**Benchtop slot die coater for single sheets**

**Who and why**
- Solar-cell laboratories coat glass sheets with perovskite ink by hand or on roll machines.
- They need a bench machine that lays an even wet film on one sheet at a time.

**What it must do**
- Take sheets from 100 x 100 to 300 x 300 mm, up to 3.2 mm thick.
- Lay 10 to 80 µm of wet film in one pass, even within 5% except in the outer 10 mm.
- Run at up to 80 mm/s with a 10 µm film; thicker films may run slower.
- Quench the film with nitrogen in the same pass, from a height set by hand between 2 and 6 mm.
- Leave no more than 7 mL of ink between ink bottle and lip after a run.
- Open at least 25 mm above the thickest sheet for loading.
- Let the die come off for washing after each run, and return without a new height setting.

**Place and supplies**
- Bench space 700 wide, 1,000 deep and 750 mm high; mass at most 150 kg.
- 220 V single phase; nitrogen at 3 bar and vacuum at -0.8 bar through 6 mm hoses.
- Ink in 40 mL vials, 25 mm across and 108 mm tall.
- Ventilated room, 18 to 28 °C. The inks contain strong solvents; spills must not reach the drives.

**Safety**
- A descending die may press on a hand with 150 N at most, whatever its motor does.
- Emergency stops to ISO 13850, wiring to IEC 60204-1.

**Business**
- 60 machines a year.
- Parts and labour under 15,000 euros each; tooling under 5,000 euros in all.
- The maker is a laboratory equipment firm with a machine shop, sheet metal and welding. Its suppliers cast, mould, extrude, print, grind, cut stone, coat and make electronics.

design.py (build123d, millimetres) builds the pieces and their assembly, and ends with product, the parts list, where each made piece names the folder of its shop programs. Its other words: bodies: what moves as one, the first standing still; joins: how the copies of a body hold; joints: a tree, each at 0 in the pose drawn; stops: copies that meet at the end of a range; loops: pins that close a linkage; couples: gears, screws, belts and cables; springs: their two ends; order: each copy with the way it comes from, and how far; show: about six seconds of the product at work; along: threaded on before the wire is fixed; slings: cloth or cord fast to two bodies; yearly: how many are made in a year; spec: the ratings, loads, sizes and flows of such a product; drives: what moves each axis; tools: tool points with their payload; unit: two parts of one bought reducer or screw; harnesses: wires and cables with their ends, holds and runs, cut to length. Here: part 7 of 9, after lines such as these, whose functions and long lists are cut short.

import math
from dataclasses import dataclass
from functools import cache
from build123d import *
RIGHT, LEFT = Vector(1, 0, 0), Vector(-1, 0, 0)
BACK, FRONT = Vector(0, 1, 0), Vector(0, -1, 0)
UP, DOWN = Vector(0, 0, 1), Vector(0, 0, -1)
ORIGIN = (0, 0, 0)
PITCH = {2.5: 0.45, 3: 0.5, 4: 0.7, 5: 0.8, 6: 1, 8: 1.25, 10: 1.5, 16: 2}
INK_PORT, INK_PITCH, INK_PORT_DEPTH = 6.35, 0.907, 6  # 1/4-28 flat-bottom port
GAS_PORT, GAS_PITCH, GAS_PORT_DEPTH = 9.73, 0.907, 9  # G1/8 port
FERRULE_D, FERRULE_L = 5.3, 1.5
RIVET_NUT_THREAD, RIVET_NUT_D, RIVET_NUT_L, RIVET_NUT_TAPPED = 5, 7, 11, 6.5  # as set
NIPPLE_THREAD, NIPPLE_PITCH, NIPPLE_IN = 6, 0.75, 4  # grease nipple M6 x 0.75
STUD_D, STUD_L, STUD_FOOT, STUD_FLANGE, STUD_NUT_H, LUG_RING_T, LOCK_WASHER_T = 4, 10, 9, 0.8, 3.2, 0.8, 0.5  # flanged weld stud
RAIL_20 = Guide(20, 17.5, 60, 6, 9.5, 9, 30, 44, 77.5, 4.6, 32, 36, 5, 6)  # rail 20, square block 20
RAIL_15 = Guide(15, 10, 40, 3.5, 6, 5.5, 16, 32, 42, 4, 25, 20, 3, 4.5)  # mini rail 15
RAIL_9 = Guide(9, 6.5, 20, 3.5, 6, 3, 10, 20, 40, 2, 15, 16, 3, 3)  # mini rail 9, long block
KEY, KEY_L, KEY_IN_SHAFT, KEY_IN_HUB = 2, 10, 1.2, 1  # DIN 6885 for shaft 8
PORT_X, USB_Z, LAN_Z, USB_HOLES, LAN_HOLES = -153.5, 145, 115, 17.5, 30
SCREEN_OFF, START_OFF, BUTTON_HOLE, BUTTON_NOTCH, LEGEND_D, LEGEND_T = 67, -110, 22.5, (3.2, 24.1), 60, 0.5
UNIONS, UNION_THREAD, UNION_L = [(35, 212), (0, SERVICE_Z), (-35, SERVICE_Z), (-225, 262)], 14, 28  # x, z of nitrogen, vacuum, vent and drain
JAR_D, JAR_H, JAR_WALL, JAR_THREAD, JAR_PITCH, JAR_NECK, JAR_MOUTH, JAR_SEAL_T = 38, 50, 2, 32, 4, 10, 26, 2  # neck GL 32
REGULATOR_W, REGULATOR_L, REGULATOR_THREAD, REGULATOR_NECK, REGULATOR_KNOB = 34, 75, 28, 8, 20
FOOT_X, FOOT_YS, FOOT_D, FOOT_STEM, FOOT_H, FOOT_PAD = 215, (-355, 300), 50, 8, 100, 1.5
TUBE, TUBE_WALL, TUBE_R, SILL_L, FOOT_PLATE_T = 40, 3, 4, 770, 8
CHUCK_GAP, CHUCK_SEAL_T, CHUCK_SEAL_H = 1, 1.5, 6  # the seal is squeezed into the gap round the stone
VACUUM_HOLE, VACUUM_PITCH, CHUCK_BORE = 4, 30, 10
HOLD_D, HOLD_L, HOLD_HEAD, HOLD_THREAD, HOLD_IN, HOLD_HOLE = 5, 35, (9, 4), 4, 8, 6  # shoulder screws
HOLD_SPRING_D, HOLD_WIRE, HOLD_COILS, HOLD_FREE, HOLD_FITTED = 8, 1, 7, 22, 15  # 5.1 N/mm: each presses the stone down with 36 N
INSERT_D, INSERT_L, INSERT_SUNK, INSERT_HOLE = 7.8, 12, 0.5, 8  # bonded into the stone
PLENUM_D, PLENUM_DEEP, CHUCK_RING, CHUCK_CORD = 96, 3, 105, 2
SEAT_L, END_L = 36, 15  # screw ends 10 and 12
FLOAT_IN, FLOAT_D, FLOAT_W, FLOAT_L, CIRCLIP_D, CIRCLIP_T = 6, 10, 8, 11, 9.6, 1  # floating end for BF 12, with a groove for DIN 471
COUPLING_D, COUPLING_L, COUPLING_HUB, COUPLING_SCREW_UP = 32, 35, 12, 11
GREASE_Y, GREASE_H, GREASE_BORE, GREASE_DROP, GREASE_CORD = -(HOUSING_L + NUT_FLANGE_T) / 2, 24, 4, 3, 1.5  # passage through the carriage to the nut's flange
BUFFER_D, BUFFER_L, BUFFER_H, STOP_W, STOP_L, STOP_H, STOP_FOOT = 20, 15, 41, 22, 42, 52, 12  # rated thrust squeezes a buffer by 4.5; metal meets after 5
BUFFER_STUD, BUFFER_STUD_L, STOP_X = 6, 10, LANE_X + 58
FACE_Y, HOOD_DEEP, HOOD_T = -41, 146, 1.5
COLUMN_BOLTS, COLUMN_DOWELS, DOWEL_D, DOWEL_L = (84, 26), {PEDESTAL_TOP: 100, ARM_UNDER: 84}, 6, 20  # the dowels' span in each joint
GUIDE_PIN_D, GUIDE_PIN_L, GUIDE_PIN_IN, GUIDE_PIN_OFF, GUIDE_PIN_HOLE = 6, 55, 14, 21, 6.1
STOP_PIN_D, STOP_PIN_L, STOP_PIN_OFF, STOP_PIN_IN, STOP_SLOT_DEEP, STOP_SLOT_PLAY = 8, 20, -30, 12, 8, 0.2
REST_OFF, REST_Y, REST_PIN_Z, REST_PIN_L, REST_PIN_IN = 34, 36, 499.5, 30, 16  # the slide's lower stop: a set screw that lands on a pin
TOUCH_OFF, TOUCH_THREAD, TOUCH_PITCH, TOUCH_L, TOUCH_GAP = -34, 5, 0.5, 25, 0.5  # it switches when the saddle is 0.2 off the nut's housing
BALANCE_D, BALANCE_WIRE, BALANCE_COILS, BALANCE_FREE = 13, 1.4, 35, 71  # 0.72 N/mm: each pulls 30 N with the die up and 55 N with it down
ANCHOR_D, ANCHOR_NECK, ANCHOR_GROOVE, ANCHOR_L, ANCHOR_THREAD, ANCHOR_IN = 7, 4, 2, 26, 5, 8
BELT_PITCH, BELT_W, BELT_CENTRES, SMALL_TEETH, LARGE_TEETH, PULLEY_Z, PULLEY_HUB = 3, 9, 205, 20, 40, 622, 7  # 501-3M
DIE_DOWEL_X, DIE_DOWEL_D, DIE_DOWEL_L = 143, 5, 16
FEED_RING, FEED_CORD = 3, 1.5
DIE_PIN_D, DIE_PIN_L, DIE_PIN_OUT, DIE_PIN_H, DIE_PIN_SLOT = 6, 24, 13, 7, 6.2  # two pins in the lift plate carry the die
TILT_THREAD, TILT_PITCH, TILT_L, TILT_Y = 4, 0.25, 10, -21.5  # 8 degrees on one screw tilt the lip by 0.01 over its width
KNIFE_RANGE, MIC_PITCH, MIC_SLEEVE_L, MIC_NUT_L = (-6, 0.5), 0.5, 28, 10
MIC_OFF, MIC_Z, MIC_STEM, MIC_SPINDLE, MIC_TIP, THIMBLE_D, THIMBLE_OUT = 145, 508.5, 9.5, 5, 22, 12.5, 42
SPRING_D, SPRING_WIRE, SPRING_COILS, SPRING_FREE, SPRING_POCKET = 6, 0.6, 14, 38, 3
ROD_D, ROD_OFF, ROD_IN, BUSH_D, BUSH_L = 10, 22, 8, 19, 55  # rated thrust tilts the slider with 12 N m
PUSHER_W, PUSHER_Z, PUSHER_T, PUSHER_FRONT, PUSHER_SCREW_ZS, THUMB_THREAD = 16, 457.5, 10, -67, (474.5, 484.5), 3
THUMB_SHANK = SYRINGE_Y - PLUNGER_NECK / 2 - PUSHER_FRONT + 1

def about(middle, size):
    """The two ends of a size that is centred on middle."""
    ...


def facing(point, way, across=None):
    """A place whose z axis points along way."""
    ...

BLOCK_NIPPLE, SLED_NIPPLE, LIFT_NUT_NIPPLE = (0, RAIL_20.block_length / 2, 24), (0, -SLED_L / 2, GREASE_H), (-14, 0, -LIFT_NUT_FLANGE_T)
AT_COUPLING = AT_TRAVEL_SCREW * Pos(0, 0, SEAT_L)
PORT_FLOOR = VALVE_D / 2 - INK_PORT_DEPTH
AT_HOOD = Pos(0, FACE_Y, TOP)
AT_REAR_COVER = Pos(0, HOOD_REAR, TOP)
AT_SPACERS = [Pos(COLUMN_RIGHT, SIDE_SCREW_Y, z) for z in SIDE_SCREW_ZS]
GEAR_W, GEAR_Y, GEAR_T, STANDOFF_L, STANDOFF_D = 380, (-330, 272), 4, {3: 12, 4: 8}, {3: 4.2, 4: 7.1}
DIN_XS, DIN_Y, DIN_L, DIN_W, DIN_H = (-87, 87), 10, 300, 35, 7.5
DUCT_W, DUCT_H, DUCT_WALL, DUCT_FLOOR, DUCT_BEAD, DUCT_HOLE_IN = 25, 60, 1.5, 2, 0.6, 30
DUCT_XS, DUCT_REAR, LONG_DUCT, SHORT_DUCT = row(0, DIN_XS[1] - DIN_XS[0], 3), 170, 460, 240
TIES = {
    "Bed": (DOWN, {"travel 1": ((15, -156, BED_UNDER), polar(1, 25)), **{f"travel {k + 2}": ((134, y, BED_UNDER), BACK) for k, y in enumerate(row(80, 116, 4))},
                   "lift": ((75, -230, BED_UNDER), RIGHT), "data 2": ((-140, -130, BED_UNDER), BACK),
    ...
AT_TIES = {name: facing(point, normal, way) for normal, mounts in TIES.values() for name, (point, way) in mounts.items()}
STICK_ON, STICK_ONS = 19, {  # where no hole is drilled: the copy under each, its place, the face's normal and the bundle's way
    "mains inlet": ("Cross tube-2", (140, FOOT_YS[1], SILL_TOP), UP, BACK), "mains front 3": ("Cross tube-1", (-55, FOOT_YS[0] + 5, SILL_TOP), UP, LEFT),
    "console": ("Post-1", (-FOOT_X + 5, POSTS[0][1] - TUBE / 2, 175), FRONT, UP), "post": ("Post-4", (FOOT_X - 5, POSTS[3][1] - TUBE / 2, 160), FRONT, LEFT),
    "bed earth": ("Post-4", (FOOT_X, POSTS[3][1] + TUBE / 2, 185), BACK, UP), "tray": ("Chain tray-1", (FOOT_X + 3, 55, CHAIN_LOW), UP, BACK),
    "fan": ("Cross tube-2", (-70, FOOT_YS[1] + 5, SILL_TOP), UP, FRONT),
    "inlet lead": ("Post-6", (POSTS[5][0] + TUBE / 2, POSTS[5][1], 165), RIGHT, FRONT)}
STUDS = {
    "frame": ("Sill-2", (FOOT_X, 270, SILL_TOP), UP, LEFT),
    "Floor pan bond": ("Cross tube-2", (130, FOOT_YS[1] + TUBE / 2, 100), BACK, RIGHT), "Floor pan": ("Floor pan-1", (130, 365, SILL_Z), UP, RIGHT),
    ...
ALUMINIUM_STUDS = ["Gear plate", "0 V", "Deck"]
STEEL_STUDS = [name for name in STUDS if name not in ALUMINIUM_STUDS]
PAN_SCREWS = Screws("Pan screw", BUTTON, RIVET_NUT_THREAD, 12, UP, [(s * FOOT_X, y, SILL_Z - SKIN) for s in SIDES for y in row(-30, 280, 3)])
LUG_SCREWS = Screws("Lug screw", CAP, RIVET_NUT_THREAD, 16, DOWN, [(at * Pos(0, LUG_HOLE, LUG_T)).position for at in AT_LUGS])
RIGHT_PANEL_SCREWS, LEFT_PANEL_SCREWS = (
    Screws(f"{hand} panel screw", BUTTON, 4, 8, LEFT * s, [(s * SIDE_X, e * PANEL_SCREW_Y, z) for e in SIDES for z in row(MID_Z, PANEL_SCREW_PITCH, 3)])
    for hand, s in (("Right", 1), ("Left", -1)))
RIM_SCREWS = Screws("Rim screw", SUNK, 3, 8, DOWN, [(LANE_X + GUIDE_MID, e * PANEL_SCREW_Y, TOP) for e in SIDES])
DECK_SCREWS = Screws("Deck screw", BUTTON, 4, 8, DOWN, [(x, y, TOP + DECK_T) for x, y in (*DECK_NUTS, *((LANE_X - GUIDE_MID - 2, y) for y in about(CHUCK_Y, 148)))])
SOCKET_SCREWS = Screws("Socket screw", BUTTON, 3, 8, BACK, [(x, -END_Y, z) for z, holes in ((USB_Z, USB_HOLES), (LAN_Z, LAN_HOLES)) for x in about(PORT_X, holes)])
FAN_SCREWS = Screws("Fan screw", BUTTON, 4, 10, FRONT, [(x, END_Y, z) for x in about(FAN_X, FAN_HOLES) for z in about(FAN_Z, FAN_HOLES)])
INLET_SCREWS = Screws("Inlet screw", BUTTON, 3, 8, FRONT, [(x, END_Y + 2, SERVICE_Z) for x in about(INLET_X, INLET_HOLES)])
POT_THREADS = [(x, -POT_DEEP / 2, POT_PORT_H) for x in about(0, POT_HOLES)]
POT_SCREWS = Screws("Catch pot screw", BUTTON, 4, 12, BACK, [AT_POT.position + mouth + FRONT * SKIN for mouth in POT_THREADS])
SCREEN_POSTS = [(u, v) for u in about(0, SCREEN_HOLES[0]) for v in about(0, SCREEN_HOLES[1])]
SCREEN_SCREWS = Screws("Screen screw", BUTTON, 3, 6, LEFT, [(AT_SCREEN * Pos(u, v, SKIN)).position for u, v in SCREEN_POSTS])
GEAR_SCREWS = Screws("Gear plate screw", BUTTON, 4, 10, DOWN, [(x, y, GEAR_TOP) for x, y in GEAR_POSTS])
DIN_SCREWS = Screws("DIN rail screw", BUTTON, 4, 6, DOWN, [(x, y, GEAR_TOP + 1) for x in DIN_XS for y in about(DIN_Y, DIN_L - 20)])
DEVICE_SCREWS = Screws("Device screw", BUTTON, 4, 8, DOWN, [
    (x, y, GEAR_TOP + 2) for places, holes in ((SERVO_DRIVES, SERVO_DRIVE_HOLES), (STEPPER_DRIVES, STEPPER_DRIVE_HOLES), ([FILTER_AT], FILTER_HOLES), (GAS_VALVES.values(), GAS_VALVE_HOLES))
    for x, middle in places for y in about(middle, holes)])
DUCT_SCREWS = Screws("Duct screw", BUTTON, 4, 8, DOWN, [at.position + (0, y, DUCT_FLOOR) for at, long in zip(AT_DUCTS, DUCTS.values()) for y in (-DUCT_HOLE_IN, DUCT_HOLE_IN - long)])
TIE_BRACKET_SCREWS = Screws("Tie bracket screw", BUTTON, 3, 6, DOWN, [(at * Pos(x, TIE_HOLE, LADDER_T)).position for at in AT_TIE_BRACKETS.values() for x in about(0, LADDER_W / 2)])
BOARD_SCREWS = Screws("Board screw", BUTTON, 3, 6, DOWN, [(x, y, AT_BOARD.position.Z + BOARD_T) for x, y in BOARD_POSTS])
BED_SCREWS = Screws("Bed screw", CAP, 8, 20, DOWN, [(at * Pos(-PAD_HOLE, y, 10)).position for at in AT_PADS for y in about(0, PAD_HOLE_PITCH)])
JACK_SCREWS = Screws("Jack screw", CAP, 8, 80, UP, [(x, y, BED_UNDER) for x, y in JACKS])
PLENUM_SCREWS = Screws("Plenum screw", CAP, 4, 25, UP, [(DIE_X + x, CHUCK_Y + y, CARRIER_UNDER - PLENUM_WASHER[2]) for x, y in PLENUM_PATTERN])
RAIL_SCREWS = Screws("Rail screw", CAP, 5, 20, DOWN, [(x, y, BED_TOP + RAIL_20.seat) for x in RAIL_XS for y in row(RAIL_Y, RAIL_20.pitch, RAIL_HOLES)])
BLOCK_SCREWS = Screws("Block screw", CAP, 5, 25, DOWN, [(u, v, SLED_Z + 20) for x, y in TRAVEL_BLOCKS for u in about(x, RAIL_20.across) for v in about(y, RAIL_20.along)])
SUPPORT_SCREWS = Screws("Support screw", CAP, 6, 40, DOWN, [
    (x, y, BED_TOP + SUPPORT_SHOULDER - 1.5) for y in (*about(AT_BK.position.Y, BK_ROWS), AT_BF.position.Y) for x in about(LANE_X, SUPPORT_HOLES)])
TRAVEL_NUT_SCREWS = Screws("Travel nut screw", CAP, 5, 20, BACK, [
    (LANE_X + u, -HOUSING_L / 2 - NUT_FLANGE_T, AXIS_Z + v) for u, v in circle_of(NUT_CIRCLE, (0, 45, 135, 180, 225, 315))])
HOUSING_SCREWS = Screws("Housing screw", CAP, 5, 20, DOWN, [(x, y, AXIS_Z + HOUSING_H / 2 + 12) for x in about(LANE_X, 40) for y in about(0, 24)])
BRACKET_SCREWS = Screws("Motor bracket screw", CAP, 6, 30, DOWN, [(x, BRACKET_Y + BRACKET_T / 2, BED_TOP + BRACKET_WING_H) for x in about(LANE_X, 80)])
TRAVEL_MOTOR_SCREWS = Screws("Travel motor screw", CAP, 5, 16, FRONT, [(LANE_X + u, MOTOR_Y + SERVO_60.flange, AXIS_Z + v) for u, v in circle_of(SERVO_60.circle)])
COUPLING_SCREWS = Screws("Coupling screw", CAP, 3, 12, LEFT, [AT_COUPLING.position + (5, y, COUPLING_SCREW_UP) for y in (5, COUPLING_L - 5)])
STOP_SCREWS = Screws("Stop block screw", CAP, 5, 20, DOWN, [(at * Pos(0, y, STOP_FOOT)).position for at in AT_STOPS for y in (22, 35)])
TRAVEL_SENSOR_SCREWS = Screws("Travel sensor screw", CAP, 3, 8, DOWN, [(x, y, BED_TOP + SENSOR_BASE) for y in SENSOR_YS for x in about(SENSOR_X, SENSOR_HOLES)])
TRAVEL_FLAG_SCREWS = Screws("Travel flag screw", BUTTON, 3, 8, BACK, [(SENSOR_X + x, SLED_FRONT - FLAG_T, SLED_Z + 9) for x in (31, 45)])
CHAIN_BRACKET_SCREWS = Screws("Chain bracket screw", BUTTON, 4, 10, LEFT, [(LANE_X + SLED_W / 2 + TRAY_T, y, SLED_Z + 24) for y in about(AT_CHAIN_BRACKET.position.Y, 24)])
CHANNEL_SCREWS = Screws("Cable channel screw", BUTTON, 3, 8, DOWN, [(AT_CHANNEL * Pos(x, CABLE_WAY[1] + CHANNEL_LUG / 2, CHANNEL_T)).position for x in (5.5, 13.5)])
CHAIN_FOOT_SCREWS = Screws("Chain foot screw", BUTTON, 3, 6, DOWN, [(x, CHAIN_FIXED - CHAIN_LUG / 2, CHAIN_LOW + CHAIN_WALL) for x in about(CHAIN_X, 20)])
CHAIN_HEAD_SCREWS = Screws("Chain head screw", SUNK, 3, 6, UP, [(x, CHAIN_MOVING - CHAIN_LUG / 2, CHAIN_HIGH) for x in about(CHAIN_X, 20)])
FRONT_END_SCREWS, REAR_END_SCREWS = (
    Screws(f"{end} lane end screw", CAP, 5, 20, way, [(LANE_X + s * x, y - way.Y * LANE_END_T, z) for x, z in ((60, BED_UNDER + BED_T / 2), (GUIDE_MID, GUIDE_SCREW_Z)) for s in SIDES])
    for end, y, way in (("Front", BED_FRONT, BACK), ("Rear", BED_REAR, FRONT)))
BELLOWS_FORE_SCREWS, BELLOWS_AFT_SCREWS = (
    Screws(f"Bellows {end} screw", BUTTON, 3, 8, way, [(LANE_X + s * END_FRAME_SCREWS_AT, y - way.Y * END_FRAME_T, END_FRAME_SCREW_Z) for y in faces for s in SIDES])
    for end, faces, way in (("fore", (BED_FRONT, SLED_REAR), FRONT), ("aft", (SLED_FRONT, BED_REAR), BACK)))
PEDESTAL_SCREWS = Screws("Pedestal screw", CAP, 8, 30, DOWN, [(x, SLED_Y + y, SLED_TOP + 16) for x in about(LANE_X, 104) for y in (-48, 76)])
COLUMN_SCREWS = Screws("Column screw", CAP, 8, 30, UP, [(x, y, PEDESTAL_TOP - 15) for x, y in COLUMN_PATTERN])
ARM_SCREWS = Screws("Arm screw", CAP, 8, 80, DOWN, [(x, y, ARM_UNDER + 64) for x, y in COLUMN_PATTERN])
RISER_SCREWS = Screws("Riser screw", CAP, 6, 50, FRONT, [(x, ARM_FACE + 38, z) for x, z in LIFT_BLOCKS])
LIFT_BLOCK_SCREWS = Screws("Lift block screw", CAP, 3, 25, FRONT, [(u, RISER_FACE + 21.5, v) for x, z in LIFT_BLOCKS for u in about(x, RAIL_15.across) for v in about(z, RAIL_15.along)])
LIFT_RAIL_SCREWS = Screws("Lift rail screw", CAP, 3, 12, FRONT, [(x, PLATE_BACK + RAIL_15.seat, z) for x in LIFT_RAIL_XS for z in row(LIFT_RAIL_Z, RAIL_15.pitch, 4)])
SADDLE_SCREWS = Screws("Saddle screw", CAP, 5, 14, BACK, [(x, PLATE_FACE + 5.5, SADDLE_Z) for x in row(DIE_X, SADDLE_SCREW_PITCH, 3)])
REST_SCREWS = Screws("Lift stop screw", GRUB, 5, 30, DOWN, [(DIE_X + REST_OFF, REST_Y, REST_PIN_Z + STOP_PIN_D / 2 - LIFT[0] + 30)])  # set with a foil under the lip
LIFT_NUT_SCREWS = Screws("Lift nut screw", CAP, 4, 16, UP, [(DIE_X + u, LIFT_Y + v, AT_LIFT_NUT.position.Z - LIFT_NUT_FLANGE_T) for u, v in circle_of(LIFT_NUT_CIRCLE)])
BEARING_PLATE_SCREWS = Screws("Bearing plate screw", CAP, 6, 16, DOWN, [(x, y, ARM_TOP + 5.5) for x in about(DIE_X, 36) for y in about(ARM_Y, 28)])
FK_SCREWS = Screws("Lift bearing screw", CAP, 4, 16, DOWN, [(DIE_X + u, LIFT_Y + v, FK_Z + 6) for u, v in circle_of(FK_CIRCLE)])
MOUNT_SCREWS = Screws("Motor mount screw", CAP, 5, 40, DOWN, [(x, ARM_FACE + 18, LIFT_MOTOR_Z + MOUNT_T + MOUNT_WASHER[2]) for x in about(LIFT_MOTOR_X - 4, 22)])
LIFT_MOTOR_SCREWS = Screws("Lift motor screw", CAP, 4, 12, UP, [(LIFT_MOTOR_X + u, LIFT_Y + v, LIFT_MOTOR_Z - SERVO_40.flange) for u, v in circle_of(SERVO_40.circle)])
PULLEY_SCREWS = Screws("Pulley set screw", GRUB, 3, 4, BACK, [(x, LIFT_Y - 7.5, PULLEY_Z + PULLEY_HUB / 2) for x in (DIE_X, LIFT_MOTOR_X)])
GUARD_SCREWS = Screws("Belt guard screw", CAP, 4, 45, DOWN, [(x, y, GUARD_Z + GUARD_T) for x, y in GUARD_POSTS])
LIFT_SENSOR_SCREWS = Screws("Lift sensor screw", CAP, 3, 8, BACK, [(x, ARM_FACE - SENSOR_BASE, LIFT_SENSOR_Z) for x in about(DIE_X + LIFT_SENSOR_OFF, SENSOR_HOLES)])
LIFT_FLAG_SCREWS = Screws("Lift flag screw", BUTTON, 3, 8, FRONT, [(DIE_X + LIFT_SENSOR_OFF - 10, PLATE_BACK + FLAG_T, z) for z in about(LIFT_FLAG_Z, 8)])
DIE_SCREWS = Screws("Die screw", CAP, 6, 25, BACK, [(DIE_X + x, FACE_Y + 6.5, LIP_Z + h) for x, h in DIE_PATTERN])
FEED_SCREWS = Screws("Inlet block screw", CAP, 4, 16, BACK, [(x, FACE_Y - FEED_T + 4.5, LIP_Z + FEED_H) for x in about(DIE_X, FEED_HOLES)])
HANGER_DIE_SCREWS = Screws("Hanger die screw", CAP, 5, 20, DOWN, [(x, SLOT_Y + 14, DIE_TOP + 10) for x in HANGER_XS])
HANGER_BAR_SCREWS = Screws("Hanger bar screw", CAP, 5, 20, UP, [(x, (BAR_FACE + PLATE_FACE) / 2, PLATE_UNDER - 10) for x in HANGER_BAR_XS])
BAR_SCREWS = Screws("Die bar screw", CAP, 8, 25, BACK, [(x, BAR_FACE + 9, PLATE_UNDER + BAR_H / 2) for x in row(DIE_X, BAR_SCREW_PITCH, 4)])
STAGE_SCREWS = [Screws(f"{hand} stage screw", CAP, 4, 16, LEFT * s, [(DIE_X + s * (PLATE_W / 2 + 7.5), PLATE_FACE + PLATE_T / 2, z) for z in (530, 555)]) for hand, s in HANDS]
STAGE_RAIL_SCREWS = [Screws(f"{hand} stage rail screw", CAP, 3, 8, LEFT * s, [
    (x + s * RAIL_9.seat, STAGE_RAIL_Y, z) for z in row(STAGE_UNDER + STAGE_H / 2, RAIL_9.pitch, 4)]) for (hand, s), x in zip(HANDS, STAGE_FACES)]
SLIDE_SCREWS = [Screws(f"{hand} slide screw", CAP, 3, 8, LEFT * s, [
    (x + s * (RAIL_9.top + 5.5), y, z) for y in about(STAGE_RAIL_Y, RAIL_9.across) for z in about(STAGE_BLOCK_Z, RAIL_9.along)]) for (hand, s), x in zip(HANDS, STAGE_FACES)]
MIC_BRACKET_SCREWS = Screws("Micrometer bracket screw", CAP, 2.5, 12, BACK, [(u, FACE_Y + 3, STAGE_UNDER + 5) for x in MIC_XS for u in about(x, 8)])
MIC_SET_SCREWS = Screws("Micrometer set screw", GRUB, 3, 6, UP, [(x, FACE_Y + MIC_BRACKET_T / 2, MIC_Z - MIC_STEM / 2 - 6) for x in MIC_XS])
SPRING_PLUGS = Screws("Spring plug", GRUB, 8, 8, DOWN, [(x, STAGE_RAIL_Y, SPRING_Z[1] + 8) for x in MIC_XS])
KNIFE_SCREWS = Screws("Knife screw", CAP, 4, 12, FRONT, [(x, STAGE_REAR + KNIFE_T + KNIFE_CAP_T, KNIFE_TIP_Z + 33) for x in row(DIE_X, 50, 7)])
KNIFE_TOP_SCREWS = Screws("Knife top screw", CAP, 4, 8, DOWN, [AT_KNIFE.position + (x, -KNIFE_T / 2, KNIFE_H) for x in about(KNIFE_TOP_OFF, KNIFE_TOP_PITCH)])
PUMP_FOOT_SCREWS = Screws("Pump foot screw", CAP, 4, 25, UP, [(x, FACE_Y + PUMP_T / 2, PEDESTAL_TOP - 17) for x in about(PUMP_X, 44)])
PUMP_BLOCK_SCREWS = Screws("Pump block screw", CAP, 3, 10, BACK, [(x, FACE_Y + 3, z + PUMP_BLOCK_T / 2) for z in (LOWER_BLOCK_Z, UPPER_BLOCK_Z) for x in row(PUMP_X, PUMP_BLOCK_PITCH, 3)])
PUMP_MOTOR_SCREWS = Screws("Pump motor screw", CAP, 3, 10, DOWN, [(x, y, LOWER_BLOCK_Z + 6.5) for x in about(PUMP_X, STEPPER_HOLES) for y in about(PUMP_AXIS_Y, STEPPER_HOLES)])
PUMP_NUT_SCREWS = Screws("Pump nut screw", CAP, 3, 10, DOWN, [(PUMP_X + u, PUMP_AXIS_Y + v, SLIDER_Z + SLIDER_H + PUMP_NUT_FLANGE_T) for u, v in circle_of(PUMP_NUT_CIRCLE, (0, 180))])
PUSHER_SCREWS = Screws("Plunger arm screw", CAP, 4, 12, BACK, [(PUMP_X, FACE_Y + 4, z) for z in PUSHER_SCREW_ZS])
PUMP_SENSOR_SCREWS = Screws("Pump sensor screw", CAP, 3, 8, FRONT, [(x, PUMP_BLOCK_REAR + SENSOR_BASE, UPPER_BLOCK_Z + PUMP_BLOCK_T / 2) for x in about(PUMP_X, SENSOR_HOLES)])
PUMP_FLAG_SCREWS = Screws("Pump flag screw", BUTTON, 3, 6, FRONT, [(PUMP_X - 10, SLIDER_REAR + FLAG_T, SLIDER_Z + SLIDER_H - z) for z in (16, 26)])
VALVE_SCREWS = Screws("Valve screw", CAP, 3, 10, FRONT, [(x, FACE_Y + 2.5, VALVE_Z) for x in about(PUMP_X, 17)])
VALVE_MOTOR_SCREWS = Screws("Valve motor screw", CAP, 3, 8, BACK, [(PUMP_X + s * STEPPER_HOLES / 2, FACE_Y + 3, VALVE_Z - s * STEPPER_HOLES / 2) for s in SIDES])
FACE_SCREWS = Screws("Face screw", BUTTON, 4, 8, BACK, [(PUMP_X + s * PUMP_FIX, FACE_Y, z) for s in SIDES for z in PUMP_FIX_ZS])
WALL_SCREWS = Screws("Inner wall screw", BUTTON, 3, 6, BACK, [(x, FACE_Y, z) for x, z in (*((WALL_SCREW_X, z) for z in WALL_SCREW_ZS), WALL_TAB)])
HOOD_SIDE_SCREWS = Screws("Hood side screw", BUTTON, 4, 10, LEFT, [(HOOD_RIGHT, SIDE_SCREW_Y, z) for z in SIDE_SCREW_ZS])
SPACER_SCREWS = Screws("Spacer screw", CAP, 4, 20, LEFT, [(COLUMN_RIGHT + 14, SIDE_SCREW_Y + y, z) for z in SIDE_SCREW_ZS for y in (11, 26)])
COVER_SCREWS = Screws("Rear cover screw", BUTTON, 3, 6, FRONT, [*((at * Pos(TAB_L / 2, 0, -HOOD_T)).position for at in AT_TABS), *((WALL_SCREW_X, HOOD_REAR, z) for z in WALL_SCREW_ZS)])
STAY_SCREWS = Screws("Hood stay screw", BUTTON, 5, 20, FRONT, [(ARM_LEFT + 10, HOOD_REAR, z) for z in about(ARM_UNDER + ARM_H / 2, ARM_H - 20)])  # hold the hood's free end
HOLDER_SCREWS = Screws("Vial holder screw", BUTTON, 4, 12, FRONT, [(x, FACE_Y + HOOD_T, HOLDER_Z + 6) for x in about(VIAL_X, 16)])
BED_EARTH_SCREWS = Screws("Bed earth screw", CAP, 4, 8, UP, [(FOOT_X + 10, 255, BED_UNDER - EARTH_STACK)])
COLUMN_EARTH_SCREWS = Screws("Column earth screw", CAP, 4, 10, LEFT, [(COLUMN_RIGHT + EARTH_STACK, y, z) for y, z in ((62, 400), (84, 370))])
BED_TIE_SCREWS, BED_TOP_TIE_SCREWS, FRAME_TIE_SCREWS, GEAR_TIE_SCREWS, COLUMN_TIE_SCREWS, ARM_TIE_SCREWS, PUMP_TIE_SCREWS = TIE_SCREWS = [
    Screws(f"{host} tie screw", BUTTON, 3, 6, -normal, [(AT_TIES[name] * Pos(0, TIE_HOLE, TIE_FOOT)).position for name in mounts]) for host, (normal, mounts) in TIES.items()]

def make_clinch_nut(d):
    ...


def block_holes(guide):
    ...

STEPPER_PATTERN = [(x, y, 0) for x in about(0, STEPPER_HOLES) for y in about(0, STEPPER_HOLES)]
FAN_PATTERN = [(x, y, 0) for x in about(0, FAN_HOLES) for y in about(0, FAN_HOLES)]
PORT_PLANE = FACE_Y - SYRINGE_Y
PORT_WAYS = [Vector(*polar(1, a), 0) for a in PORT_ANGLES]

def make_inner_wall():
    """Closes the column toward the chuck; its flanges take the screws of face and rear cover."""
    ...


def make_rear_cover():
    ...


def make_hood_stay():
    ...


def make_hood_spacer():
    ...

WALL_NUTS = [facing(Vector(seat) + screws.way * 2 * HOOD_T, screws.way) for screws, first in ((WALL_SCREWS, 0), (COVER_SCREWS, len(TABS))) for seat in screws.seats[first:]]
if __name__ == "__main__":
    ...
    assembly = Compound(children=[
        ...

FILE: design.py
        AT_HOOD * make_inner_wall(),  # Inner wall-1
        *[at * make_clinch_nut(3) for at in WALL_NUTS],  # Wall nut
        AT_REAR_COVER * make_rear_cover(),  # Rear cover-1
        *[at * make_hood_spacer() for at in AT_SPACERS],  # Hood spacer

        *PAN_SCREWS.copies(),  # Pan screw
        *LUG_SCREWS.copies(),  # Lug screw
        *RIGHT_PANEL_SCREWS.copies(),  # Right panel screw
        *LEFT_PANEL_SCREWS.copies(),  # Left panel screw
        *RIM_SCREWS.copies(),  # Rim screw
        *DECK_SCREWS.copies(),  # Deck screw
        *SOCKET_SCREWS.copies(),  # Socket screw
        *FAN_SCREWS.copies(),  # Fan screw
        *INLET_SCREWS.copies(),  # Inlet screw
        *POT_SCREWS.copies(),  # Catch pot screw
        *SCREEN_SCREWS.copies(),  # Screen screw
        *GEAR_SCREWS.copies(),  # Gear plate screw
        *DIN_SCREWS.copies(),  # DIN rail screw
        *DEVICE_SCREWS.copies(),  # Device screw
        *DUCT_SCREWS.copies(),  # Duct screw
        *TIE_BRACKET_SCREWS.copies(),  # Tie bracket screw
        *BOARD_SCREWS.copies(),  # Board screw
        *BED_SCREWS.copies(),  # Bed screw
        *JACK_SCREWS.copies(),  # Jack screw
        *PLENUM_SCREWS.copies(),  # Plenum screw
        *RAIL_SCREWS.copies(),  # Rail screw
        *BLOCK_SCREWS.copies(),  # Block screw
        *SUPPORT_SCREWS.copies(),  # Support screw
        *TRAVEL_NUT_SCREWS.copies(),  # Travel nut screw
        *HOUSING_SCREWS.copies(),  # Housing screw
        *BRACKET_SCREWS.copies(),  # Motor bracket screw
        *TRAVEL_MOTOR_SCREWS.copies(),  # Travel motor screw
        *COUPLING_SCREWS.copies(),  # Coupling screw
        *STOP_SCREWS.copies(),  # Stop block screw
        *TRAVEL_SENSOR_SCREWS.copies(),  # Travel sensor screw
        *TRAVEL_FLAG_SCREWS.copies(),  # Travel flag screw
        *CHAIN_BRACKET_SCREWS.copies(),  # Chain bracket screw
        *CHANNEL_SCREWS.copies(),  # Cable channel screw
        *CHAIN_FOOT_SCREWS.copies(),  # Chain foot screw
        *CHAIN_HEAD_SCREWS.copies(),  # Chain head screw
        *FRONT_END_SCREWS.copies(),  # Front lane end screw
        *REAR_END_SCREWS.copies(),  # Rear lane end screw
        *BELLOWS_FORE_SCREWS.copies(),  # Bellows fore screw
        *BELLOWS_AFT_SCREWS.copies(),  # Bellows aft screw
        *PEDESTAL_SCREWS.copies(),  # Pedestal screw
        *COLUMN_SCREWS.copies(),  # Column screw
        *ARM_SCREWS.copies(),  # Arm screw
        *RISER_SCREWS.copies(),  # Riser screw
        *LIFT_BLOCK_SCREWS.copies(),  # Lift block screw
        *LIFT_RAIL_SCREWS.copies(),  # Lift rail screw
        *SADDLE_SCREWS.copies(),  # Saddle screw
        *REST_SCREWS.copies(),  # Lift stop screw
        *LIFT_NUT_SCREWS.copies(),  # Lift nut screw
        *BEARING_PLATE_SCREWS.copies(),  # Bearing plate screw
        *FK_SCREWS.copies(),  # Lift bearing screw
        *MOUNT_SCREWS.copies(),  # Motor mount screw
        *LIFT_MOTOR_SCREWS.copies(),  # Lift motor screw
        *PULLEY_SCREWS.copies(),  # Pulley set screw
        *GUARD_SCREWS.copies(),  # Belt guard screw
        *LIFT_SENSOR_SCREWS.copies(),  # Lift sensor screw
        *LIFT_FLAG_SCREWS.copies(),  # Lift flag screw
        *DIE_SCREWS.copies(),  # Die screw
        *FEED_SCREWS.copies(),  # Inlet block screw
        *HANGER_DIE_SCREWS.copies(),  # Hanger die screw
        *HANGER_BAR_SCREWS.copies(),  # Hanger bar screw
        *BAR_SCREWS.copies(),  # Die bar screw
        *STAGE_SCREWS[0].copies(),  # Left stage screw
        *STAGE_SCREWS[1].copies(),  # Right stage screw
        *STAGE_RAIL_SCREWS[0].copies(),  # Left stage rail screw
        *STAGE_RAIL_SCREWS[1].copies(),  # Right stage rail screw
        *SLIDE_SCREWS[0].copies(),  # Left slide screw
        *SLIDE_SCREWS[1].copies(),  # Right slide screw
        *MIC_BRACKET_SCREWS.copies(),  # Micrometer bracket screw
        *MIC_SET_SCREWS.copies(),  # Micrometer set screw
        *SPRING_PLUGS.copies(),  # Spring plug
        *KNIFE_SCREWS.copies(),  # Knife screw
        *KNIFE_TOP_SCREWS.copies(),  # Knife top screw
        *PUMP_FOOT_SCREWS.copies(),  # Pump foot screw
        *PUMP_BLOCK_SCREWS.copies(),  # Pump block screw
        *PUMP_MOTOR_SCREWS.copies(),  # Pump motor screw
        *PUMP_NUT_SCREWS.copies(),  # Pump nut screw
        *PUSHER_SCREWS.copies(),  # Plunger arm screw
        *PUMP_SENSOR_SCREWS.copies(),  # Pump sensor screw
        *PUMP_FLAG_SCREWS.copies(),  # Pump flag screw
        *VALVE_SCREWS.copies(),  # Valve screw
        *VALVE_MOTOR_SCREWS.copies(),  # Valve motor screw
        *FACE_SCREWS.copies(),  # Face screw
        *WALL_SCREWS.copies(),  # Inner wall screw
        *HOOD_SIDE_SCREWS.copies(),  # Hood side screw
        *SPACER_SCREWS.copies(),  # Spacer screw
        *COVER_SCREWS.copies(),  # Rear cover screw
        *[facing(Vector(seat) + FRONT * HOOD_T, FRONT) * make_hood_stay() for seat in STAY_SCREWS.seats],  # Hood stay
        *STAY_SCREWS.copies(),  # Hood stay screw
        *HOLDER_SCREWS.copies(),  # Vial holder screw
        *BED_EARTH_SCREWS.copies(),  # Bed earth screw
        *COLUMN_EARTH_SCREWS.copies(),  # Column earth screw
        *BED_TIE_SCREWS.copies(),  # Bed tie screw
        *BED_TOP_TIE_SCREWS.copies(),  # Bed top tie screw
        *GEAR_TIE_SCREWS.copies(),  # Gear plate tie screw
        *ARM_TIE_SCREWS.copies(),  # Arm top tie screw
        *FRAME_TIE_SCREWS.copies(),  # Frame tie screw
        *COLUMN_TIE_SCREWS.copies(),  # Column tie screw
        *PUMP_TIE_SCREWS.copies(),  # Pump tie screw
    ])


# ================================================================ product
def made(material, finish, *names):
    return {name: {"folder": name.lower().replace(" ", "_"), "material": material, "finish": finish} for name in names}


def bought(what, material, finish, grams, **more):
    return {"bought": what, "material": material, "finish": finish, "grams": grams, **more}


def thread(male, d, pitch, start, way, length):
    return {"male": male, "d": d, "pitch": pitch, "from": list(Vector(start)), "to": list(Vector(start) + way * length)}


def tapped(d, points, way, length):
    return [thread(False, d, PITCH[d], p, way, length) for p in points]


def each(name, count, first=1):
    return [f"{name}-{k}" for k in range(first, first + count)]


def one(*names):
    return [f"{name}-1" for name in names]


def named(*sets):
    return [name for screws in sets for name in screws.names]


def tie_mounts(*hosts):
    return [f"Tie mount-{k + 1}" for k, name in enumerate(AT_TIES) if any(name in TIES[host][1] for host in hosts)]


def put(copies, way=UP, travel=60):
    return {"put": [copies] if isinstance(copies, str) else copies, "from": list(way), "travel": travel}


def lead_in(copies, *moves, **more):
    """Several straight moves, given from the copies' place outward."""
    return {"put": copies, "path": [list(move) for move in moves], **more}


def screw_in(screws, which=slice(None)):
    return put(screws.names[which], -screws.way, screws.length + 2)


def stud_copies(name):
    """An earth stud, and the washer between its two nuts."""
    k = list(STUDS).index(name)
    piece, names = ("Earth stud", STEEL_STUDS) if name in STEEL_STUDS else ("Aluminium earth stud", ALUMINIUM_STUDS)
    return [f"{piece}-{names.index(name) + 1}", f"Earth nut-{2 * k + 1}", f"Lock washer-{k + 1}", f"Earth nut-{2 * k + 2}"]


def earth_studs(*hosts):
    """The steps that weld the earth studs to these copies and run their nuts on."""
    return [put(copy, way, STUD_L) for name, (host, _, way, _) in STUDS.items() if host in hosts for copy in stud_copies(name)]


def stick_ons(*hosts):
    """The steps that stick the tie mounts to these copies."""
    return [put(f"Adhesive mount-{k + 1}", normal, 10) for k, (host, _, normal, _) in enumerate(STICK_ONS.values()) if host in hosts]


def nipple_thread(male, point, way):
    return thread(male, NIPPLE_THREAD, NIPPLE_PITCH, point, way, NIPPLE_IN + 2 * (not male))


def mate(piece, standard, point, way):
    return [f"{piece}-1", standard, list(Vector(point)), list(way)]


def group(name, first, *steps):
    return {"group": name, "steps": [{"put": [first] if isinstance(first, str) else first}, *steps]}


STEEL, SHEET, ALLOY, STAINLESS, DIE_STEEL, HARD = "mild steel S235", "steel DC01", "aluminium 6061-T6", "stainless steel 304", "stainless steel 316L", "bearing steel 100Cr6"
WHITE, DARK, BRIGHT, NATURAL, BLACK = "#e6e6e8 paint", "#34353a anodised aluminium", "stainless steel", "aluminium", "black plastic"
LEVELLING_FOOT = "levelling foot 50, M8 stem, with rubber pad"
TRAVEL_GUIDE, LIFT_GUIDE, STAGE_GUIDE = "linear guide 20 x 580, two square blocks", "miniature linear guide 15 x 140, two blocks", "miniature linear guide 9 x 72, one long block"
TRAVEL_BALL_SCREW, LIFT_BALL_SCREW = "ball screw 16 x 5, ground, with flange nut", "ball screw 12 x 4, ground, with flange nut"
BK, BF, FK = "bearing unit BK12 with lock nut", "bearing unit BF12", "bearing unit FK10 with lock nut"
TRAVEL_MOTOR, LIFT_MOTOR = "servo motor 60, 220 V 200 W, 0.64 N m", "servo motor 40 with 24 V brake, 220 V 100 W, 0.32 N m"
PUMP_DRIVE, VALVE_MOTOR = "stepper motor NEMA 17 with index encoder, 24 V 1 A 0.2 N m, with lead screw 8 x 1 and preloaded nut", "stepper motor NEMA 17 with index encoder, 24 V 1.2 A 0.4 N m, shaft 5 x 20 with two flats"
MICROMETER, SYRINGE, VALVE = "micrometer head 6.5 mm, stem 9.5, ball end", "glass syringe 10 mL, stroke 60, 1/4-28", "rotary valve, three ports 1/4-28"
ENERGY_CHAIN, MAINS_FILTER, COOLING_FAN = "energy chain 20 x 32 inside, radius 75, with end brackets", "mains filter 250 V 6 A", "axial fan 80 x 25 with brushless motor, 24 V 2 W"
BELLOWS = "flat way cover bellows 159 wide, 60 to 500 long, with stiffeners and end frames"
GAS_VALVE = "solenoid valve 3/2, normally shut, for vacuum and gas, push-in 6, 24 V 4 W"
CATCH_POT = "vacuum catch pot 30 mL, glass jar, PTFE membrane filter, push-in 6"
SLOT_SENSOR = bought("slot photo sensor 24 V, gap 5", "PC", BLACK, 6)

pieces = {
    **made(STEEL, "dark grey paint", "Sill", "Cross tube", "Post", "Post pad", "Foot plate", "Carry block", "Chain tray"),
    **made(STEEL, "nickel", "Bed"),
    **made(STEEL, WHITE, "Cabinet lug", "Hood stay"),
    **made(SHEET, WHITE, "Floor pan", "Front wrap", "Rear wrap", "Front top", "Rear top", "Seam strip", "Right panel", "Left panel", "Console tray",
           "Deck bearer", "Deck ledge", "Pot niche", "Hood face", "Hood band", "Notch liner", "Hood tab", "Inner wall", "Rear cover"),
    **made("aluminium 5052-H32", "#7d7e88 paint", "Deck"),
    **made("aluminium 5052-H32", NATURAL, "Gear plate"),
    **made("FR4", "green plastic", "Interface board"),
    **made("granite", "#85858d granite", "Chuck"),
    **made("stainless steel 303", BRIGHT, "Jack", "Micrometer bracket"),
    **made(ALLOY, NATURAL, "Chuck carrier", "Carriage", "Travel nut housing", "Motor bracket", "Stop block", "Lane end", "Left guide", "Right guide", "Column", "Arm", "Riser",
           "Lift saddle", "Bearing plate", "Motor mount", "Knife body", "Knife cap", "Plunger arm", "Hood spacer"),
    **made(ALLOY, DARK, "Pedestal", "Left stage", "Right stage", "Pump plate", "Lower pump block", "Upper pump block", "Pump slider"),
    **made(STAINLESS, BRIGHT, "Lift plate", "Lift nut housing", "Die bar", "Die hanger", "Travel flag", "Lift flag", "Pump flag", "Chain bracket", "Cable channel", "Belt guard", "Guard post", "Tie bracket"),
    **made("stainless steel 420", BRIGHT, "Left slide", "Right slide"),
    **made(DIE_STEEL, BRIGHT, "Die front", "Die rear", "Inlet block", "Shim"),
    **made("acetal (POM)", BLACK, "Vial holder", "Plenum plate"),

    "Foot": bought(LEVELLING_FOOT, STEEL, "chrome", 150, threads=[thread(True, FOOT_STEM, PITCH[FOOT_STEM], (0, 0, FOOT_H), DOWN, 70)]),
    "Foot pad": bought(LEVELLING_FOOT, "rubber NBR", "black rubber", 4),
    "Foot nut": {"bought": "ISO4032 M8"},
    "Motor mount washer": {"bought": f"ISO7089 M{MOUNT_SCREWS.d}"},
    "Jack nut": {"bought": "ISO4035 M16x1"},
    "Union nut": {"bought": "ISO4035 M14x1"},
    "Rivet nut": bought(f"blind rivet nut M{RIVET_NUT_THREAD}, knurled, small countersunk head", "cold-heading steel C10C", "zinc steel", 1.6, set=True,
                        threads=tapped(RIVET_NUT_THREAD, [(0, 0, -RIVET_NUT_L)], UP, RIVET_NUT_TAPPED)),
    "Panel nut": {"bought": "CLINCH M4"},
    "Deck nut": {"bought": "CLINCH M4"},
    "Inlet nut": {"bought": "CLINCH M3"},
    "Wall nut": {"bought": "CLINCH M3"},
    **{name: bought(f"{kind} M{STUD_D}x{STUD_L}, flange {STUD_FOOT}", *metal, threads=[thread(True, STUD_D, PITCH[STUD_D], (0, 0, STUD_L), DOWN, STUD_L - STUD_FLANGE)])
       for name, kind, metal in (("Earth stud", "weld stud", (STEEL, "copper", 1)), ("Aluminium earth stud", "aluminium weld stud", ("aluminium 5052-H32", NATURAL, 0.4)))},
    "Lock washer": bought(f"toothed lock washer DIN 6797 A for M{STUD_D}", "spring steel", "zinc steel", 0.1),
    "Earth nut": {"bought": f"ISO4032 M{STUD_D}"},
    **{name: bought(f"{kind}grease nipple M6x0.75", STEEL, "zinc steel", grams, threads=[nipple_thread(True, ORIGIN, DOWN)])
       for name, kind, grams in (("Grease nipple", "", 3), ("Angled grease nipple", "90 degree ", 7))},
    "Grease O-ring": {"bought": f"ORING {GREASE_DROP}x{GREASE_CORD}", "material": "rubber NBR"},
    "Chuck seal": bought(f"self-adhesive expanded PTFE tape {CHUCK_SEAL_H} x {CHUCK_SEAL_T}, black", "foam", "black rubber", 7),
    "Chuck screw": bought(f"shoulder screw {HOLD_D} x {HOLD_L}, M{HOLD_THREAD}", STAINLESS, BRIGHT, 8, threads=[thread(True, HOLD_THREAD, PITCH[HOLD_THREAD], ORIGIN, DOWN, HOLD_IN)]),
    "Chuck spring": bought(f"compression spring {HOLD_WIRE} x {HOLD_SPRING_D} x {HOLD_FREE}, {HOLD_COILS} coils", "stainless spring steel 301", BRIGHT, 1),
    "Chuck insert": bought(f"bonded threaded insert for stone M{PLENUM_SCREWS.d} x {INSERT_L}, for hole {INSERT_HOLE}", "stainless steel 303", BRIGHT, 3.5,
                           threads=tapped(PLENUM_SCREWS.d, [ORIGIN], UP, INSERT_L)),
    "Plenum washer": {"bought": f"ISO7089 M{PLENUM_SCREWS.d}"},
    "Catch pot head": bought(CATCH_POT, "PP", "white plastic", 60, threads=[*tapped(POT_SCREWS.d, POT_THREADS, BACK, POT_SCREWS.length), thread(False, JAR_THREAD, JAR_PITCH, ORIGIN, UP, JAR_NECK + 1)]),
    "Catch pot gasket": bought(CATCH_POT, "silicone", "white plastic", 0.6),  # faced with PTFE
    "Catch pot jar": bought(CATCH_POT, "borosilicate glass 3.3", "clear", 35, threads=[thread(True, JAR_THREAD, JAR_PITCH, (0, 0, JAR_NECK), DOWN, JAR_NECK + 1)]),
    "Plate standoff": {"bought": f"STANDOFF M4x{STANDOFF_L[4]}"},
    "Board standoff": {"bought": f"STANDOFF M3x{STANDOFF_L[3]}"},
    "Column dowel": {"bought": f"ISO2338 {DOWEL_D}x{DOWEL_L}"},
    "Die dowel": {"bought": f"ISO2338 {DIE_DOWEL_D}x{DIE_DOWEL_L}"},
    "Lift stop pin": {"bought": f"ISO2338 {STOP_PIN_D}x{STOP_PIN_L}"},

    **{name: bought(f"hardened stainless dowel pin {d} m6 x {long}", "stainless steel 420", BRIGHT, grams) for name, d, long, grams in (
        ("Lower stop pin", STOP_PIN_D, REST_PIN_L, 12), ("Nut guide pin", GUIDE_PIN_D, GUIDE_PIN_L, 12), ("Die pin", DIE_PIN_D, DIE_PIN_L, 5))},
    "Stop screw nut": {"bought": f"ISO4032 M{REST_SCREWS.d}"},
    "Tilt screw": bought(f"fine adjusting screw M{TILT_THREAD}x{TILT_PITCH}, {TILT_L} long, with locking patch", "stainless steel 303", BRIGHT, 1,
                         threads=[thread(True, TILT_THREAD, TILT_PITCH, ORIGIN, DOWN, TILT_L)]),
    "Touch sensor": bought("inductive proximity sensor M5, 24 V, repeats to 0.01", "stainless steel 303", BRIGHT, 4, threads=[thread(True, TOUCH_THREAD, TOUCH_PITCH, ORIGIN, UP, TOUCH_L)]),
    "Touch sensor nut": bought(f"sensor lock nut M{TOUCH_THREAD}x{TOUCH_PITCH}", "stainless steel 303", BRIGHT, 0.5, threads=[thread(False, TOUCH_THREAD, TOUCH_PITCH, ORIGIN, UP, 2.5)]),
    "Spring anchor": bought(f"grooved anchor post {ANCHOR_D} x {ANCHOR_L}, stud M{ANCHOR_THREAD}", "steel C45", "nickel", 9,
                            threads=[thread(True, ANCHOR_THREAD, PITCH[ANCHOR_THREAD], ORIGIN, DOWN, ANCHOR_IN)]),
    "Balance spring": bought(f"extension spring {BALANCE_WIRE} x {BALANCE_D} x {BALANCE_FREE}, {BALANCE_COILS} coils", "spring steel", "zinc steel", 16),
    "Pulley key": bought(f"parallel key DIN 6885 A {KEY} x {KEY} x {KEY_L}", "steel C45", "steel", 0.3),
    "Chuck O-ring": {"bought": f"ORING {CHUCK_RING}x{CHUCK_CORD}", "material": "rubber FKM"},
    "Inlet O-ring": {"bought": f"ORING {FEED_RING}x{FEED_CORD}", "material": "rubber FFKM"},
    "Pump bearing outer ring": {"bought": "BEARING 625"},
    "Pump bearing inner ring": {"bought": "BEARING 625"},
    "USB socket": bought("panel socket USB-C", "PVC", BLACK, 15, threads=tapped(3, [(x, 0, 0) for x in about(0, USB_HOLES)], UP, 8)),
    "Network socket": bought("panel socket RJ45", "PVC", BLACK, 20, threads=tapped(3, [(x, 0, 0) for x in about(0, LAN_HOLES)], UP, 8)),
    "Touchscreen": bought("colour touchscreen 4.3 inch, 24 V 5 W", "PC-ABS V0", BLACK, 280, threads=tapped(3, [(u, v, 0) for u, v in SCREEN_POSTS], DOWN, 5)),
    "Emergency stop": bought("emergency stop button 22, two break contacts, plug-in", "PA6 V0", "red plastic", 60, threads=[thread(True, 22, 1, ORIGIN, UP, 14)]),
    "Legend plate": bought(f"legend plate {LEGEND_D} for button 22", "PVC", "yellow plastic", 2),
    "Start button": bought("push button 22, lit, 24 V, plug-in", "PA6 V0", "green plastic", 40, threads=[thread(True, 22, 1, ORIGIN, UP, 14)]),
    "Button nut": bought("panel nut M22x1", "PA6", BLACK, 3, threads=[thread(False, 22, 1, ORIGIN, UP, 6)]),
    "Fan": bought(COOLING_FAN, "PBT-GF30 V0", BLACK, 55, threads=tapped(4, FAN_PATTERN, UP, 10)),
    "Fan rotor": bought(COOLING_FAN, "PBT-GF30 V0", BLACK, 25),
    "Mains inlet": bought("mains inlet IEC C14 with two-pole switch and fuse 6.3 A", "PA6 V0", BLACK, 40),
    **{name: bought(f"{kind}bulkhead union push-in 6", *metal, 25, threads=[thread(True, UNION_THREAD, 1, ORIGIN, DOWN, UNION_L)])
       for name, kind, metal in (("Bulkhead union", "", ("brass C360", "nickel")), ("Drain union", "stainless ", (DIE_STEEL, BRIGHT)))},
    **{name: bought(f"{kind}swivel elbow G1/8, push-in 6", *metal, 18, threads=[thread(True, GAS_PORT, GAS_PITCH, ORIGIN, DOWN, 6)])
       for name, kind, metal in (("Gas elbow", "", ("brass C360", "nickel")), *((f"{what} elbow", "stainless ", (DIE_STEEL, BRIGHT)) for what in ("Chuck", "Drain")))},
    "Gas regulator": bought("panel filter regulator 0.1 to 3 bar with gauge, 0.3 micron, push-in 6", ALLOY, "grey plastic", 190,
                            threads=[thread(True, REGULATOR_THREAD, 1, ORIGIN, DOWN, REGULATOR_NECK)]),
    "Regulator nut": bought(f"panel nut M{REGULATOR_THREAD}x1", "PA6", BLACK, 3, threads=[thread(False, REGULATOR_THREAD, 1, ORIGIN, UP, 5)]),
    "Chuck cap": bought(f"PTFE blanking plug for hole {CHUCK_BORE}", "PTFE", "#85858d plastic", 0.5),
    "Sill plug": bought(f"end plug for square tube {TUBE} x {TUBE_WALL}", "PE-LD", BLACK, 5),
    "DIN rail": bought(f"DIN rail 35 x 7.5 x {DIN_L}", "galvanised steel DX51D", "zinc steel", 105),
    "Controller": bought("programmable controller 24 V 10 W, four pulse axes", "PC-ABS V0", "light grey plastic", 450),
    "Safety relay": bought("safety relay 24 V 2 W, two dual inputs, four safety contacts, feedback loop", "PA6 V0", "yellow plastic", 240),
    "Signal terminals": bought("terminal strip 16 x 2.5 mm2 with two bridges", "PA6 V0", "grey plastic", 130),
    "Mains terminals": bought("terminal strip 12 x 4 mm2: two bridged pairs, eight earth terminals", "PA6 V0", "grey plastic", 150),
    "Power supply": bought("low-profile power supply 220 V to 24 V 120 W", "PC-ABS V0", "grey plastic", 290),
    "Contactor": bought("contactor 9 A with mirror contact, coil 24 V", "PA6 V0", "grey plastic", 220),
    "Breaker": bought("circuit breaker, two poles, C6", "PA6 V0", "white plastic", 220),
    "Servo drive": bought("servo drive 220 V 200 W with safe torque off", "PC-ABS V0", "dark grey plastic", 800),
    "Stepper drive": bought("closed-loop stepper drive 24 V 2 A", ALLOY, BLACK, 110),
    "Mains filter": bought(MAINS_FILTER, SHEET, "nickel", 148),
    "Filter terminals": bought(MAINS_FILTER, "PA6 V0", BLACK, 12),
    "Solenoid valve": bought(GAS_VALVE, ALLOY, NATURAL, 85),
    "Solenoid coil": bought(GAS_VALVE, "PBT-GF30 V0", BLACK, 50),
    "Solenoid core": bought(GAS_VALVE, "stainless steel 430", BRIGHT, 13),
    "Tie mount": bought("cable tie mount for screw M3", "PA6", "white plastic", 0.6),
    "Adhesive mount": bought(f"self-adhesive cable tie mount {STICK_ON} x {STICK_ON}", "PA6", "white plastic", 1),
    "End stop": bought("snap-on end stop for DIN rail 35", "PA6 V0", "grey plastic", 7),
    **{f"{size} duct{part}": bought(f"{what} {DUCT_W} x {DUCT_H}, {long} long", "PVC", "grey plastic", round(long * grams))
       for size, long in (("Long", LONG_DUCT), ("Short", SHORT_DUCT)) for part, what, grams in (("", "slotted wiring duct", 0.21), (" cover", "cover for wiring duct", 0.07))},
    "Travel rail": bought(TRAVEL_GUIDE, HARD, "steel", 1280),
    "Travel block": bought(TRAVEL_GUIDE, HARD, "steel", 300, threads=[*tapped(RAIL_20.thread, block_holes(RAIL_20), DOWN, RAIL_20.deep), nipple_thread(False, BLOCK_NIPPLE, FRONT)]),
    "Lift rail": bought(LIFT_GUIDE, HARD, "steel", 148),
    "Lift block": bought(LIFT_GUIDE, HARD, "steel", 59, threads=tapped(RAIL_15.thread, block_holes(RAIL_15), DOWN, RAIL_15.deep)),
    "Stage rail": bought(STAGE_GUIDE, HARD, "steel", 27),
    "Stage block": bought(STAGE_GUIDE, HARD, "steel", 26, threads=tapped(RAIL_9.thread, block_holes(RAIL_9), DOWN, RAIL_9.deep)),
    "Travel ball screw": bought(TRAVEL_BALL_SCREW, HARD, "steel", 770, threads=[thread(True, 12, 1, (0, 0, SEAT_L), DOWN, 12)]),
    "Travel ball nut": bought(TRAVEL_BALL_SCREW, HARD, "steel", 210),
    "Lift ball screw": bought(LIFT_BALL_SCREW, HARD, "steel", 105, threads=[thread(True, 10, 1, (0, 0, SEAT_L), DOWN, 12)]),
    "Lift ball nut": bought(LIFT_BALL_SCREW, HARD, "steel", 120, threads=[nipple_thread(False, LIFT_NUT_NIPPLE, UP)]),
    "Fixed support": bought(BK, STEEL, "blackened steel", 380),
    "Fixed support inner rings": bought(BK, HARD, "steel", 28),
    "Travel bearing nut": bought("bearing lock nut M12x1", "steel C45", "blackened steel", 15, threads=[thread(False, 12, 1, ORIGIN, UP, 8)]),
    "Floating support": bought(BF, STEEL, "blackened steel", 290),
    "Floating support inner ring": bought(BF, HARD, "steel", 9),
    "Circlip": bought(f"circlip DIN 471 {FLOAT_D} x {CIRCLIP_T}", "spring steel", "blackened steel", 0.3),
    "Lift bearing": bought(FK, STEEL, "blackened steel", 200),
    "Lift bearing inner rings": bought(FK, HARD, "steel", 20),
    "Lift bearing nut": bought("bearing lock nut M10x1", "steel C45", "blackened steel", 10, threads=[thread(False, 10, 1, ORIGIN, UP, 8)]),
    "Coupling": bought(f"disc coupling {COUPLING_D} x {COUPLING_L}, clamp hubs 10 and 14", ALLOY, NATURAL, 58,
                       threads=tapped(3, [(-0.5, seat.Y, seat.Z) for seat in COUPLING_SCREWS.seen_from(AT_COUPLING)[0]], LEFT, 9)),
    "Travel motor": bought(TRAVEL_MOTOR, ALLOY, "black paint", 940),
    "Travel motor shaft": bought(TRAVEL_MOTOR, "steel C45", "steel", 60),
    "Lift motor": bought(LIFT_MOTOR, ALLOY, "black paint", 660),
    "Lift motor shaft": bought(LIFT_MOTOR, "steel C45", "steel", 18),
    "Screw pulley": bought(f"timing pulley 3M, {LARGE_TEETH} teeth, bore 8 with keyway", ALLOY, NATURAL, 38, threads=tapped(3, [(0, -7.5, PULLEY_HUB / 2)], BACK, 3.5)),
    "Motor pulley": bought(f"timing pulley 3M, {SMALL_TEETH} teeth, bore 8 with keyway", ALLOY, NATURAL, 10, threads=tapped(3, [(0, -7.5, PULLEY_HUB / 2)], BACK, 3.5)),
    "Lift belt": bought("timing belt 501-3M-9", "rubber CR", "black rubber", 12),
    "Buffer": bought(f"rubber buffer {BUFFER_D} x {BUFFER_L}, stud M{BUFFER_STUD}", "rubber NR", "black rubber", 12, threads=[thread(True, BUFFER_STUD, PITCH[BUFFER_STUD], ORIGIN, DOWN, BUFFER_STUD_L)]),
    "Travel sensor": SLOT_SENSOR,
    "Lift sensor": SLOT_SENSOR,
    "Pump sensor": SLOT_SENSOR,
    "Energy chain": bought(ENERGY_CHAIN, "PA6", BLACK, 190),
    "Chain moving end": bought(ENERGY_CHAIN, "PA6", BLACK, 6),
    "Front bellows": bought(BELLOWS, "fabric", "black rubber", 110),
    "Rear bellows": bought(BELLOWS, "fabric", "black rubber", 110),
    "Bellows end pleat": bought(BELLOWS, "fabric", "black rubber", 3),
    "Bellows stiffener": bought(BELLOWS, "PVC", BLACK, 4),
    "Bellows frame": bought(BELLOWS, SHEET, "black paint", 40),
    "Bleed elbow": bought("bleed elbow 1/4-28 with luer cap", DIE_STEEL, BRIGHT, 30, threads=[thread(True, INK_PORT, INK_PITCH, ORIGIN, DOWN, INK_PORT_DEPTH - FERRULE_L)]),
    "Bleed seal": bought("bleed elbow 1/4-28 with luer cap", "rubber FFKM", "black rubber", 0.3),
    "Bleed cap": bought("bleed elbow 1/4-28 with luer cap", "PP", "#e4e6ee plastic", 2),
    "Micrometer sleeve": bought(MICROMETER, STAINLESS, BRIGHT, 15, threads=[thread(False, MIC_SPINDLE, MIC_PITCH, (0, 0, -MIC_SLEEVE_L), UP, MIC_NUT_L)]),
    "Micrometer thimble": bought(MICROMETER, STAINLESS, BRIGHT, 25, threads=[thread(True, MIC_SPINDLE, MIC_PITCH, (0, 0, -MIC_SLEEVE_L - 1), UP, 2 * MIC_NUT_L)]),
    "Stage spring": bought(f"compression spring {SPRING_WIRE} x {SPRING_D} x {SPRING_FREE}, {SPRING_COILS} coils", "stainless spring steel 301", BRIGHT, 0.6),
    "Shoulder screw": bought("shoulder screw ISO 7379 6 x 16, M5", STAINLESS, BRIGHT, 7, threads=[thread(True, 5, PITCH[5], ORIGIN, DOWN, 9.5)]),
    "Pump motor": bought(PUMP_DRIVE, STEEL, "black paint", 200, threads=tapped(3, STEPPER_PATTERN, DOWN, 4.5)),
    "Pump lead screw": bought(PUMP_DRIVE, STAINLESS, BRIGHT, 80),
    "Pump nut": bought(PUMP_DRIVE, "acetal (POM)", BLACK, 4),
    "Pump rod": bought(f"hardened linear shaft {ROD_D} h6 x 142", "hardened shaft steel", "chrome", 87),
    "Ball bush": bought(f"linear ball bush LM{ROD_D}LUU", HARD, "steel", 62),
    "Thumb screw": bought("knurled thumb screw M3", STAINLESS, BRIGHT, 4, threads=[thread(True, THUMB_THREAD, PITCH[THUMB_THREAD], ORIGIN, UP, THUMB_SHANK)]),
    "Valve motor": bought(VALVE_MOTOR, STEEL, "black paint", 360, threads=tapped(3, STEPPER_PATTERN, DOWN, 4.5)),
    "Valve motor shaft": bought(VALVE_MOTOR, STAINLESS, BRIGHT, 7),
    "Valve neck": bought(VALVE, "PPS-GF40", BLACK, 6, threads=tapped(3, [(x, 0, 0) for x in about(0, 17)], UP, 9)),
    "Valve body": bought(VALVE, "PCTFE", "#e3dfcc plastic", 14, threads=[thread(False, INK_PORT, INK_PITCH, way * PORT_FLOOR + UP * PORT_PLANE, way, INK_PORT_DEPTH) for way in PORT_WAYS]),
